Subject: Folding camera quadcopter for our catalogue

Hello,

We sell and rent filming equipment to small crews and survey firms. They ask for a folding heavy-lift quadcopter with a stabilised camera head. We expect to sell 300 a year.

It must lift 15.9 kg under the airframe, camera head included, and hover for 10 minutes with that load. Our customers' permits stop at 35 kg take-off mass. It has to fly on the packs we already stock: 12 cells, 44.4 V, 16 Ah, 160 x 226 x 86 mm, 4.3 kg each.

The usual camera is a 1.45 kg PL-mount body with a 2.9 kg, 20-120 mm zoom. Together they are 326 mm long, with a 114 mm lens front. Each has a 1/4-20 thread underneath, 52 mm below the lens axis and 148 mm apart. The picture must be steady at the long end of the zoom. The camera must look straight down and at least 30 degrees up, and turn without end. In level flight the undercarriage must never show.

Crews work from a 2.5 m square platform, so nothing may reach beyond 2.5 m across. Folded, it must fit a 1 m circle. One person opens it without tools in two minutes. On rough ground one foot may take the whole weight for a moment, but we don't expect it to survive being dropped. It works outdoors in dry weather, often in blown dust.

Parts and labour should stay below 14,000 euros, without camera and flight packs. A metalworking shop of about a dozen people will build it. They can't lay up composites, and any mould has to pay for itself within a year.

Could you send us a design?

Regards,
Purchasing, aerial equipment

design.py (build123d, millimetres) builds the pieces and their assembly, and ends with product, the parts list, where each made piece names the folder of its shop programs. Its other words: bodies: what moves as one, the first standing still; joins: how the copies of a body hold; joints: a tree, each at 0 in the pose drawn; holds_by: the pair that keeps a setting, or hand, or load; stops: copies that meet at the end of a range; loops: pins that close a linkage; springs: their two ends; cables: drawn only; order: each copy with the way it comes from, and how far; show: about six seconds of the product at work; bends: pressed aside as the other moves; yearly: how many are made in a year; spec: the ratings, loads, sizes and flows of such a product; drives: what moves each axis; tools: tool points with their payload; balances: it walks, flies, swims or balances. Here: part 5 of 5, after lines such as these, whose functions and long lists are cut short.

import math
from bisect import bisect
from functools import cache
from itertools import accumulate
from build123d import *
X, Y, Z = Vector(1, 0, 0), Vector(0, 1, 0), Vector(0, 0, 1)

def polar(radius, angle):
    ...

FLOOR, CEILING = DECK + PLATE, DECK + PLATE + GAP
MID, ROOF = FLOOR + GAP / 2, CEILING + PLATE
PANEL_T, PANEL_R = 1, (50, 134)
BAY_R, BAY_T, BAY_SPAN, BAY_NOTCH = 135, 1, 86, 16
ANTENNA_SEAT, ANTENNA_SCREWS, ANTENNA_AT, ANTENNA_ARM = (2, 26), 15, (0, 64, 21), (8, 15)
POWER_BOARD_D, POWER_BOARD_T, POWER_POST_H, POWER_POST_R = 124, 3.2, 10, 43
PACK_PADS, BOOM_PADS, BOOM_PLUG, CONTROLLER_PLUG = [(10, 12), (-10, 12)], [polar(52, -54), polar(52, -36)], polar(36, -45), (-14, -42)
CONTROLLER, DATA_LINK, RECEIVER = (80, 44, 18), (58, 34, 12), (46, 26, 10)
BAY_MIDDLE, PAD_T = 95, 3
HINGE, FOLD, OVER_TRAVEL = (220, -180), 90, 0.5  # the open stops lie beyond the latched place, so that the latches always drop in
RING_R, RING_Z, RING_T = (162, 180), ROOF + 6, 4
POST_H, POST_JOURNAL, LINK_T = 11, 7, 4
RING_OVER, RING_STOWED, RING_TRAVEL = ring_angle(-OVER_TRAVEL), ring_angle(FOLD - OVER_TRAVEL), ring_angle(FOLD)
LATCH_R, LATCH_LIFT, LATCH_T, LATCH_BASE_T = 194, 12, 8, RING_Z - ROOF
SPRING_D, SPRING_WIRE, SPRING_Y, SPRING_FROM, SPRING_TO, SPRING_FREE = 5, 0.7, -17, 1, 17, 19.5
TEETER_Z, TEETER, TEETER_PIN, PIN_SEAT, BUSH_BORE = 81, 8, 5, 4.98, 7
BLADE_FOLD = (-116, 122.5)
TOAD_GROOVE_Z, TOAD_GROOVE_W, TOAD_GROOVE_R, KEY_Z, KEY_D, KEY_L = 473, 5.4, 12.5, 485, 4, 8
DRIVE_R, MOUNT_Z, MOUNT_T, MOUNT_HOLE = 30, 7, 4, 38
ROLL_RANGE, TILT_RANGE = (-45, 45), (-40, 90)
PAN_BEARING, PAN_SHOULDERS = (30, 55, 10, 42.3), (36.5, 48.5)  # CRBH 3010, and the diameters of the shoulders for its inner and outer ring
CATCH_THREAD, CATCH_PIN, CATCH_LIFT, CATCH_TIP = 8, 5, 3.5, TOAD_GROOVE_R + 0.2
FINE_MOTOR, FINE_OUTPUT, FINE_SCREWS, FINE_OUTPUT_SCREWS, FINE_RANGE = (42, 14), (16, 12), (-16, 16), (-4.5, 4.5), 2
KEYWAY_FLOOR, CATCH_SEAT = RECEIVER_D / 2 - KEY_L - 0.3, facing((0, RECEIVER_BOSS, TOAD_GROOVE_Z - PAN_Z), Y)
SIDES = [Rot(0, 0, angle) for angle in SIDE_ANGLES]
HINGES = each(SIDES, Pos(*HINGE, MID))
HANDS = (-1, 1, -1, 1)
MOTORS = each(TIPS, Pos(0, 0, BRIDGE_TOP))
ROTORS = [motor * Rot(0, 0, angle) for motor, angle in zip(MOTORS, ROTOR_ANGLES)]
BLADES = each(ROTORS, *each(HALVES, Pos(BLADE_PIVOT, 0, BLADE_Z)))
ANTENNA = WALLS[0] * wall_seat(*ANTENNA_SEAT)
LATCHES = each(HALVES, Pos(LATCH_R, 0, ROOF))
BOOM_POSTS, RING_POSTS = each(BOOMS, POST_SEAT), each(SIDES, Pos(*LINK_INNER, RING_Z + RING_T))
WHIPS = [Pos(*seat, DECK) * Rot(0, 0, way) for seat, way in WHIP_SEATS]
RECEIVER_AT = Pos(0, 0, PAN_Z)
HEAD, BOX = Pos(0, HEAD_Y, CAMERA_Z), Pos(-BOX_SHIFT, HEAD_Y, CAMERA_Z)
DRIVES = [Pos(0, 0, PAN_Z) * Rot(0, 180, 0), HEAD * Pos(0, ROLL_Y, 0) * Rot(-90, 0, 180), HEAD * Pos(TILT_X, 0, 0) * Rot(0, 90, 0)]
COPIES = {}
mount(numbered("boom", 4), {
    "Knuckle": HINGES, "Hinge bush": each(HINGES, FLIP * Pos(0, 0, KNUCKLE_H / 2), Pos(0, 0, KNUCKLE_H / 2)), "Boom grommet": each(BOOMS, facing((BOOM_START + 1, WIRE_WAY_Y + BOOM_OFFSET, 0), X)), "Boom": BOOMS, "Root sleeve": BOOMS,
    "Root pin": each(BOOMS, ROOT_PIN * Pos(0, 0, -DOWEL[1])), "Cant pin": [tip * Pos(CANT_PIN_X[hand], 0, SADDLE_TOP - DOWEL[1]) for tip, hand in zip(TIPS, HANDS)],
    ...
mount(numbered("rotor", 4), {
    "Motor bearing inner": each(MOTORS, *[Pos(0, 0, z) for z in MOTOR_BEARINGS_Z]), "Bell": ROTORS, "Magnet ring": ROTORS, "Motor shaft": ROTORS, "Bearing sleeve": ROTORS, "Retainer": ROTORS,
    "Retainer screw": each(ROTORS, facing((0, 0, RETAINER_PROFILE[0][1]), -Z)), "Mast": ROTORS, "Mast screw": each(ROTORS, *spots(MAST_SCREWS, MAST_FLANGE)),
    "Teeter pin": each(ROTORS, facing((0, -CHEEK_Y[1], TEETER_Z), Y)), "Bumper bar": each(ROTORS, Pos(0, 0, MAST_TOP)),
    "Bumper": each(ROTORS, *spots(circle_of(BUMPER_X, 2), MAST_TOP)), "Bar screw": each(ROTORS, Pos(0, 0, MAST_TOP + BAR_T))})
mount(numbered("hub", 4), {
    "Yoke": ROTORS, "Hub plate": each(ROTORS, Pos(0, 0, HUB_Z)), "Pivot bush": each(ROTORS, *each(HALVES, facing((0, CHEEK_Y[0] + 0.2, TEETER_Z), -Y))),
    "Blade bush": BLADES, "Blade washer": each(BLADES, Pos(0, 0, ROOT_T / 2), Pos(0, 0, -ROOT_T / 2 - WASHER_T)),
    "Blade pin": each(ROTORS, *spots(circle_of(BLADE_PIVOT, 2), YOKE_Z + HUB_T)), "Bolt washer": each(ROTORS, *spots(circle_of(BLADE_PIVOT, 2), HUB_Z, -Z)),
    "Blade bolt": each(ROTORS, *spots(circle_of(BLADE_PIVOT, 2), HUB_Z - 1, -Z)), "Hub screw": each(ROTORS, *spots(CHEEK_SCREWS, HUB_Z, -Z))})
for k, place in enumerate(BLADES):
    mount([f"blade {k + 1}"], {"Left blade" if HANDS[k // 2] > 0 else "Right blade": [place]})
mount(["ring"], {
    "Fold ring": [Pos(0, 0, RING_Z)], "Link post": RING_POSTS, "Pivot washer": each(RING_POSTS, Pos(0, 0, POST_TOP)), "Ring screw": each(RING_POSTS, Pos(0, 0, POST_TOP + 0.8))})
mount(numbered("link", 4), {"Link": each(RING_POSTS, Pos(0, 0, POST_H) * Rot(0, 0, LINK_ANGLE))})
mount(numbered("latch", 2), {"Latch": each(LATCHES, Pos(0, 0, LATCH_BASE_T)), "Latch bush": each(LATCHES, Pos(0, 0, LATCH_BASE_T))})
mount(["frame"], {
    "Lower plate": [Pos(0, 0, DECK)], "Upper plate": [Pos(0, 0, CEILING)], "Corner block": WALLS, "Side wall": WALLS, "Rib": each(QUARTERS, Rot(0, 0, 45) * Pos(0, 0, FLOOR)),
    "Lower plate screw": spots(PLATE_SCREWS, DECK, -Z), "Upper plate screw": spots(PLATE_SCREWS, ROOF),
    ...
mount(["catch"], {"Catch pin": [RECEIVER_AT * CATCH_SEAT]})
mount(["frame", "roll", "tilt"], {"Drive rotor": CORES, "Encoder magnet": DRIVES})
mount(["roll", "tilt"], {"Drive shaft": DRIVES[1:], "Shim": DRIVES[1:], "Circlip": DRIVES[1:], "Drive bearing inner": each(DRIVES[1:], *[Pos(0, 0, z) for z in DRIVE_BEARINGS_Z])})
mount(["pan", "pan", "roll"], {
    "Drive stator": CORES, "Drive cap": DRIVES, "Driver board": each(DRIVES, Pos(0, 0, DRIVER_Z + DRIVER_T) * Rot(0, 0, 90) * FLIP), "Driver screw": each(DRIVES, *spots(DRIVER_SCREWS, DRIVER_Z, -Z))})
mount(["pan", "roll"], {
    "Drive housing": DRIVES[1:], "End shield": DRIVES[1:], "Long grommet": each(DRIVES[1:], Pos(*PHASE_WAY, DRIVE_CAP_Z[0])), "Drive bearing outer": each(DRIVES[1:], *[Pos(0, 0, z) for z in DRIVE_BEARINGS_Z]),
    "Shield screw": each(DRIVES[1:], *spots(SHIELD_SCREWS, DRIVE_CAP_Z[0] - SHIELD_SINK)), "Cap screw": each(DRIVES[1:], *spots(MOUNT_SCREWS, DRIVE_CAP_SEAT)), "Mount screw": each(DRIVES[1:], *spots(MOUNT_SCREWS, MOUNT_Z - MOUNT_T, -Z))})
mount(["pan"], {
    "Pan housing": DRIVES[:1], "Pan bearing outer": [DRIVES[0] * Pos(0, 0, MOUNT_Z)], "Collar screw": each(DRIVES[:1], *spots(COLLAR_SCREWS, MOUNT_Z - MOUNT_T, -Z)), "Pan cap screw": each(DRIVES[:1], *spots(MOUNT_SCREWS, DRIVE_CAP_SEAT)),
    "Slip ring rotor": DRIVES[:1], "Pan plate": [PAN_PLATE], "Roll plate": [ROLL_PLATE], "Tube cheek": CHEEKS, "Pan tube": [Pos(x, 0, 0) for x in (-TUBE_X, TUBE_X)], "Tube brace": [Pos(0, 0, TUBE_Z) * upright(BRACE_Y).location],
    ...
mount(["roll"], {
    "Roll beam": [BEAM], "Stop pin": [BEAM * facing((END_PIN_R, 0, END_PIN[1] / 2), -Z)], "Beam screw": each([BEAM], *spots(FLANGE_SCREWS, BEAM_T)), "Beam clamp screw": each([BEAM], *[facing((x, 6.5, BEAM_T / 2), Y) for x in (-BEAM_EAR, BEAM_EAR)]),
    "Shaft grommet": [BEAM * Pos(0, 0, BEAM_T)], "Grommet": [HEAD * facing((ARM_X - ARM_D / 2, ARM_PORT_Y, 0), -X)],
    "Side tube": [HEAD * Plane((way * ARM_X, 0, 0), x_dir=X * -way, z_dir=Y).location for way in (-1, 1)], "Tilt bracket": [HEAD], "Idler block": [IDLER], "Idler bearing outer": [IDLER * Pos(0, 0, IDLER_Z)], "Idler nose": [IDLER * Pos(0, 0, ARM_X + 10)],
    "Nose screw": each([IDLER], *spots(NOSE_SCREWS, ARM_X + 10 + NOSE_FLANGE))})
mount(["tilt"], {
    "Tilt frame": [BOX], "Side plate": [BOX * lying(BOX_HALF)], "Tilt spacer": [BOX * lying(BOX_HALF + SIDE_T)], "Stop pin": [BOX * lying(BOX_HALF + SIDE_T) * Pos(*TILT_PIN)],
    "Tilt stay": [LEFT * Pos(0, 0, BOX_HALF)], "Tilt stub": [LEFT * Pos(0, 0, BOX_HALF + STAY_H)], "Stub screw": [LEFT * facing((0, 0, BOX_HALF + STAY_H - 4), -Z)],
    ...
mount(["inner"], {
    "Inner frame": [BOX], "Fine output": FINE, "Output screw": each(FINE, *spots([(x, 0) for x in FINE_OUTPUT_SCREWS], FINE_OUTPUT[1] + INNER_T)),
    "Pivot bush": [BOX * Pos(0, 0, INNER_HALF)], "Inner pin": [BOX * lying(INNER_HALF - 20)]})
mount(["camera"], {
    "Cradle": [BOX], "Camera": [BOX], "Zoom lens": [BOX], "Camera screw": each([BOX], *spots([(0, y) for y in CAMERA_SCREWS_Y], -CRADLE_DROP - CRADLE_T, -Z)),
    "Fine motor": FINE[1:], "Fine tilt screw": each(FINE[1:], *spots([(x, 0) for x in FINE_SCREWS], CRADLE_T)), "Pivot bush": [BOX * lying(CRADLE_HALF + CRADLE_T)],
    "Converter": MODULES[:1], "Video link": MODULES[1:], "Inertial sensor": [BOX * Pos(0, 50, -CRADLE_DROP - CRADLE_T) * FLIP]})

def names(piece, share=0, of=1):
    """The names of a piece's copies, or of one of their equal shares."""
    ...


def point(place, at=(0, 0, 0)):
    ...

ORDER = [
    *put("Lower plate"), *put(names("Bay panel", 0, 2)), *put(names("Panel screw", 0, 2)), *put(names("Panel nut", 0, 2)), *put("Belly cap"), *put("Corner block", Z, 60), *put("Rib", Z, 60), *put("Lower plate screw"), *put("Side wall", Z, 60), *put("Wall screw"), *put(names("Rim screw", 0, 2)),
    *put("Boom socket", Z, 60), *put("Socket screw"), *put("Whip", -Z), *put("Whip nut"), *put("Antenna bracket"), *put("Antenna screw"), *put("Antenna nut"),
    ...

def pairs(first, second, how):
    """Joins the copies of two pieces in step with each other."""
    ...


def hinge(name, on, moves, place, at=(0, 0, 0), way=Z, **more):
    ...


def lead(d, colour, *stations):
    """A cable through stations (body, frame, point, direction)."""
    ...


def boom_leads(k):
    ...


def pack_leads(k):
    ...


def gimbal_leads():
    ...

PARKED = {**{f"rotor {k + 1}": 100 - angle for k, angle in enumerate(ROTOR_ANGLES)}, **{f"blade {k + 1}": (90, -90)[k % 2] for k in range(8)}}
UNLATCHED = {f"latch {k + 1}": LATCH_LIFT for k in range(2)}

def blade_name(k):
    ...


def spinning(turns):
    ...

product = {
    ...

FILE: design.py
    "bodies": {body: [f"{piece}-{k + 1}" for piece, listed in COPIES.items() for k, (owner, _) in enumerate(listed) if owner == body] for body in dict.fromkeys(["frame", *(owner for listed in COPIES.values() for owner, _ in listed)])},
    "joins": [
        *pairs("Boom", "Knuckle", "glue"), *pairs("Root sleeve", "Boom", "clamp"), *pairs("Saddle", "Boom", "clamp"), *pairs("Hinge bush", "Knuckle", "press"),
        *pairs("Root pin", "Knuckle", "press"), *pairs("Cant pin", "Saddle", "press"), *pairs("Bracket dowel", "Corner block", "press"), *pairs("Dock pin", "Pack dock", "press"), *pairs("Stop pin", ["Roll beam-1", "Tilt spacer-1"], "press"),
        *pairs("Receiver", "Toad", "clamp"), *pairs("Key pin", "Receiver", "press"),
        *pairs("Stator", "Motor base", "glue"), *pairs(names("Motor bearing outer")[::2], "Motor base", "press"), *pairs(names("Motor bearing outer")[1::2], "Motor base", "glue"),
        *pairs("Motor bearing inner", "Motor shaft", "press"), *pairs("Motor shaft", "Bell", "press"), *pairs("Magnet ring", "Bell", "glue"),
        *pairs("Teeter pin", "Mast", "press"), *pairs("Bumper", "Bumper bar", "glue"), *pairs("Pivot bush", [*sorted(names("Yoke") * 2), "Inner frame-1", "Cradle-1"], "press"),
        *pairs("Belly cap", "Lower plate", "glue"), *pairs("Bay wall", "Lower plate", "glue"), *pairs("Controller pad", ["Bay panel-4"], "glue"), *pairs("Flight controller", "Controller pad", "glue"),
        *pairs("Data link", ["Bay panel-2"], "glue"), *pairs("Radio receiver", ["Bay panel-3"], "glue"), *pairs("Antenna", "Antenna bracket", "glue"), *pairs("Pack pad", "Tray", "glue"),
        *pairs("Lamp lens", "Tip cap", "glue"), *pairs("Control board", "Control case", "glue"), *pairs(["Converter-1", "Video link-1"], "Camera", "glue"),  # modules, pads and lenses sit on mounting tape, which peels off
        *pairs("Pack plug", "Pack socket", "press"), *pairs("Boom plug", "Boom socket", "press"),  # held by their sprung contacts, and pulled by hand
        *pairs("Gimbal socket", "Receiver", "glue"), *pairs("Gimbal plug", "Toad", "glue"), *pairs("Lead boot", "Upper plate", "glue"), *pairs("Latch bush", "Latch", "press"),
        *pairs("Drive stator", ["Pan housing-1", *names("Drive housing")], "glue"), *[join for ring in ("Drive rotor", "Encoder magnet") for join in pairs(ring, ["Pan shaft-1", *names("Drive shaft")], "glue")],
        *pairs("Pan bearing inner", "Pan shaft", "press"), *pairs("Pan bearing outer", "Pan housing", "press"), *pairs("Drive bearing inner", "Drive shaft", "press"),
        *pairs(names("Drive bearing outer")[::2], "Drive housing", "press"), *pairs(names("Drive bearing outer")[1::2], "End shield", "press"), *pairs("Slip ring case", "Pan shaft", "glue"),
        *[join for tube in names("Pan tube") for join in pairs("Tube cheek", [tube], "clamp")], *pairs("Tube brace", "Pan tube", "glue"), *pairs("Cross tube", "Leg clamp", "glue"), *pairs("Elbow", "Cross tube", "clamp"), *pairs("Elbow", "Front leg", "clamp"),
        *pairs("Leg socket", ["Tube cheek-4"], "glue"), *pairs("Foot", [*names("Front leg"), "Rear leg-1"], "press"),
        *pairs("Roll beam", "Side tube", "clamp"), *pairs("Side tube", ["Idler block-1", "Tilt bracket-1"], "glue"), *pairs("Idler bearing outer", "Idler block", "press"), *pairs("Idler bearing inner", "Tilt stub", "press"),
        *pairs("Inner pin", ["Tilt frame-1", "Inner frame-1"], "press"), *pairs("Inertial sensor", "Cradle", "glue"),
        *pairs("Grommet", [*sorted(names("Pan tube") * 2), "Side tube-2"], "press"), *pairs("Long grommet", [*names("End shield"), "Tilt frame-1"], "press"), *pairs("Shaft grommet", ["Roll beam-1", "Tilt frame-1"], "press"),
        *pairs("Lead grommet", ["Upper frame-1", "Tube cheek-3"], "press"), *pairs("Boom grommet", "Knuckle", "press"), *pairs("Tube plug", "Pan tube", "press")],
    "joints": [
        hinge("fold", "frame", "ring", Pos(0, 0, RING_Z), range=[RING_OVER, RING_TRAVEL], after={**UNLATCHED, **PARKED}, holds_by=["Latch-1", "Fold ring-1"]),
        *[hinge(f"latch {k + 1}", "frame", f"latch {k + 1}", place, (0, 0, LATCH_BASE_T + LATCH_T / 2), range=[0, LATCH_LIFT]) for k, place in enumerate(LATCHES)],
        *[hinge(f"boom {k + 1}", "frame", f"boom {k + 1}", place, range=[-OVER_TRAVEL, FOLD], after={**UNLATCHED, **PARKED}) for k, place in enumerate(HINGES)],
        *[hinge(f"link {k + 1}", "ring", f"link {k + 1}", place, (0, 0, POST_H + LINK_T / 2)) for k, place in enumerate(RING_POSTS)],
        *[hinge(f"rotor {k + 1}", f"boom {k + 1}", f"rotor {k + 1}", place, (0, 0, 20)) for k, place in enumerate(MOTORS)],
        *[hinge(f"teeter {k + 1}", f"rotor {k + 1}", f"hub {k + 1}", place, (0, 0, TEETER_Z), Y, range=[-TEETER, TEETER], holds_by=[f"Bumper-{2 * k + 1}", f"Yoke-{k + 1}"]) for k, place in enumerate(ROTORS)],
        *[hinge(f"blade {k + 1}", f"hub {k // 2 + 1}", f"blade {k + 1}", place, range=sorted(HANDS[k // 2] * angle for angle in BLADE_FOLD), holds_by=[f"Blade washer-{2 * k + 2}", blade_name(k)]) for k, place in enumerate(BLADES)],
        hinge("pan", "frame", "pan", DRIVES[0], (0, 0, MOUNT_Z + PAN_BEARING[2] / 2), -Z), hinge("roll", "pan", "roll", DRIVES[1], (0, 0, 24), range=list(ROLL_RANGE)), hinge("tilt", "roll", "tilt", HEAD, way=X, range=list(TILT_RANGE)),
        {"name": "safety catch", "type": "slide", "on": "frame", "moves": "catch", "at": point(RECEIVER_AT * CATCH_SEAT), "axis": [0, 1, 0], "range": [0, CATCH_LIFT], "holds_by": ["Catch body-1", "Catch pin-1"]},
        hinge("inner pan", "tilt", "inner", BOX, range=[-FINE_RANGE, FINE_RANGE]), hinge("inner tilt", "inner", "camera", BOX, way=X, range=[-FINE_RANGE, FINE_RANGE])],
    "loops": [{"between": [f"link {k + 1}", f"boom {k + 1}"], "at": point(place, (0, 0, POST_H + LINK_T / 2)), "axis": [0, 0, 1]} for k, place in enumerate(BOOM_POSTS)],
    "stops": [
        *[{"joint": "fold", "at": angle, "between": ["Fold ring-1", guide]} for angle, guide in ((RING_OVER, "Ring guide-1"), (RING_TRAVEL, "Ring guide-2"))],
        *[{"joint": f"boom {k + 1}", "at": angle, "between": [f"Knuckle-{k + 1}", f"Corner block-{k + 1}"]} for k in range(4) for angle in (-OVER_TRAVEL, FOLD)],
        *[{"joint": f"teeter {k + 1}", "at": angle, "between": [f"Hub plate-{k + 1}", f"Mast-{k + 1}"]} for k in range(4) for angle in (-TEETER, TEETER)],
        *[{"joint": f"blade {k + 1}", "at": HANDS[k // 2] * angle, "between": [blade_name(k), f"Yoke-{k // 2 + 1}"]} for k in range(8) for angle in BLADE_FOLD],
        *[{"joint": f"latch {k + 1}", "at": angle, "between": [f"Latch-{k + 1}", "Fold ring-1"]} for k in range(2) for angle in (0, LATCH_LIFT)]],
    "springs": [{"copy": f"Latch spring-{k + 1}", "from": [f"latch {k + 1}", point(place, (SPRING_FROM, SPRING_Y, LATCH_BASE_T + LATCH_T / 2))], "to": ["frame", point(place, (SPRING_TO, SPRING_Y, LATCH_BASE_T + LATCH_T / 2))]} for k, place in enumerate(LATCHES)],
    "bends": [[bumper, f"Yoke-{k // 2 + 1}"] for k, bumper in enumerate(names("Bumper"))],
    "drives": [
        *[{"joint": f"rotor {k}", "by": [f"Stator-{k}", f"Magnet ring-{k}"], "rated": 8.3, "peak": 10.8, "speed": 30600, "brake": False} for k in (1, 2, 3, 4)],  # the speed is that without load
        *[{"joint": joint, "by": [f"Drive stator-{k + 1}", f"Drive rotor-{k + 1}"], "rated": 0.55, "peak": 1.2, "speed": 200, "brake": False} for k, joint in enumerate(("pan", "roll", "tilt"))],
        *[{"joint": joint, "by": [f"Fine motor-{k + 1}", f"Fine output-{k + 1}"], "rated": 0.2, "peak": 0.5, "speed": 100, "brake": False} for k, joint in enumerate(("inner pan", "inner tilt"))]],
    "tools": [{"on": "Toad-1", "at": [0, 0, TOAD_GROOVE_Z], "payload_kg": 15.9}],
    # Flight bus, 44.4 V: two 16 Ah packs in parallel, each by a 200 A anti-spark pair, a 200 A fuse and 6 AWG leads to the power board. Each gives 55 A in hover at full load, 200 A with the motors at their rating, 260 A at their peak of seconds.
    #   The board comes with its leads soldered: those of the packs end in lugs on fuse and socket, those of the booms in the boom sockets. A boom is unplugged behind its bay cover.
    #   Each lift motor, 130 A at the peak: speed controller on its saddle, fed through the 140 A boom plug by an 8 AWG pair and a CAN lead inside the boom; three phase leads to the stator. No brake, no encoder.
    # 12 V, 0.5 A, fused, from the power board: the four lamp boards, by a lead inside each boom; also the flight controller's backup input, 0.8 A if the 5 V rail fails.
    # 5 V, 1.6 A, fused, from the power board: flight controller, and through it the data link, the radio receiver and the satellite antenna. Each radio has a coaxial lead to its whip.
    # CAN 1 joins only flight controller and speed controllers, with 120 ohm in the controller and on the board. CAN 2, isolated, leaves the flight controller for the plug in the toad.
    # Stop: the radio's cut command disarms the controllers, which also stop when CAN 1 is lost; pulling both plugs isolates the aircraft.
    # Gimbal bus, 22.2 V, 18 A at the peak: two packs on the pan frame, each by an 18 AWG lead in its pan tube to the control board, which joins them and has four outputs, each fused at 5 A, with a 20 AWG pair and CAN 2.
    #   Three feed the pan, roll and tilt drivers, 4.7 A at the peak; each board sits in its drive's cap and carries the encoder chip. The slip ring passes only CAN 2, from the socket in the quick release.
    #   The fourth runs through the hollow roll and tilt shafts to the converter on the camera, 3.9 A at the peak. It ends CAN 2, and passes 22.2 V to the two inner servos.
    # 14 V, 3.9 A, from the converter: camera, lens drive and video link. 5 V, 20 mA, from the converter: inertial sensor.
    "cables": [
        *[cable for k in range(4) for cable in boom_leads(k)], *pack_leads(0), *pack_leads(1), *gimbal_leads(),
        *[lead(2.5, colour, ("frame", Pos(x, 0, 0), (*CONTROLLER_PLUG, FLOOR + POWER_POST_H + POWER_BOARD_T), Z), ("frame", Pos(x, 0, 0), (-10, -60, MID + 8), -Y), ("frame", Pos(x, 0, 0), (0, -BAY_MIDDLE + 14, FLOOR + PANEL_T + PAD_T + CONTROLLER[2]), -Z))
          for colour, x in (("red", -2.6), ("grey", 0), ("black", 2.6))],
        *[lead(2.5, "grey", ("frame", Location(), (-30, 13 - BAY_MIDDLE, FLOOR + PANEL_T + PAD_T + 11), Z), ("frame", Location(), (-22, -50, MID + 14), Y), ("frame", Location(), (x / 2, y / 2, MID + 14), (x, y, 0)), ("frame", Location(), (x, y, FLOOR + PANEL_T + h), -Z))
          for x, y, h in ((0, BAY_MIDDLE, DATA_LINK[2]), (-BAY_MIDDLE, 0, RECEIVER[2]))],
        *[lead(1.5, "black", ("frame", Location(), *start), ("frame", Location(), *through), ("frame", Location(), (*polar(BAY_R, 90 + BAY_NOTCH + 2 * k), MID + 18), (*polar(1, 90 + BAY_NOTCH), 0)), ("frame", Location(), (*polar(160, 88), MID + 12), X), ("frame", whip, (0, 0, 9), -Z))
          for k, (whip, start, through) in enumerate(zip(WHIPS, [((-15, BAY_MIDDLE, FLOOR + PANEL_T + DATA_LINK[2]), Z), ((-BAY_MIDDLE, 15, FLOOR + PANEL_T + RECEIVER[2]), Z)], [((-26, 108, MID + 14), (-1, 2, 1)), ((-40, 40, MID + 18), (1, 1, 0))]))],
        lead(2.5, "black", ("frame", Location(), (30, -13 - BAY_MIDDLE, FLOOR + PANEL_T + PAD_T + 11), Z), ("frame", SIDES[0], (*polar(BAY_R, -43), CEILING - 5), (1, -1, 0)), ("frame", SIDES[0], (*polar(184, -27), CEILING - 3), Z),
             ("frame", ANTENNA, (0, 31, 4), Z), ("frame", ANTENNA, (0, 34, 17), (0, 1, 1)), ("frame", ANTENNA, (0, ANTENNA_AT[1] - 6, ANTENNA_AT[2]), Y), ("frame", ANTENNA, ANTENNA_AT, Y))],
    "order": ORDER,
    "show": [
        {"move": {**spinning(3), "pan": 45, "tilt": 50, "roll": 15, "inner pan": FINE_RANGE}, "light": True, "seconds": 1.6, "steady": True},
        {"move": {**spinning(6), "pan": -45, "tilt": -25, "roll": -15, "inner pan": -FINE_RANGE, "inner tilt": FINE_RANGE, **{f"teeter {k + 1}": TEETER / 2 for k in range(4)}}, "seconds": 1.6, "steady": True},
        {"move": {**spinning(8), "pan": 0, "tilt": 0, "roll": 0, "inner pan": 0, "inner tilt": 0, **{f"teeter {k + 1}": 0 for k in range(4)}}, "seconds": 1.2},
        {"move": {**{name: angle for name, angle in PARKED.items() if name.startswith("blade")}, **UNLATCHED}, "seconds": 0.8},
        {"move": {"fold": RING_STOWED}, "seconds": 1.5},
        {"move": {name: 0 for name in UNLATCHED}, "seconds": 0.3}],
    "spec": {"grams": 32500, "volts": 44.4},
}
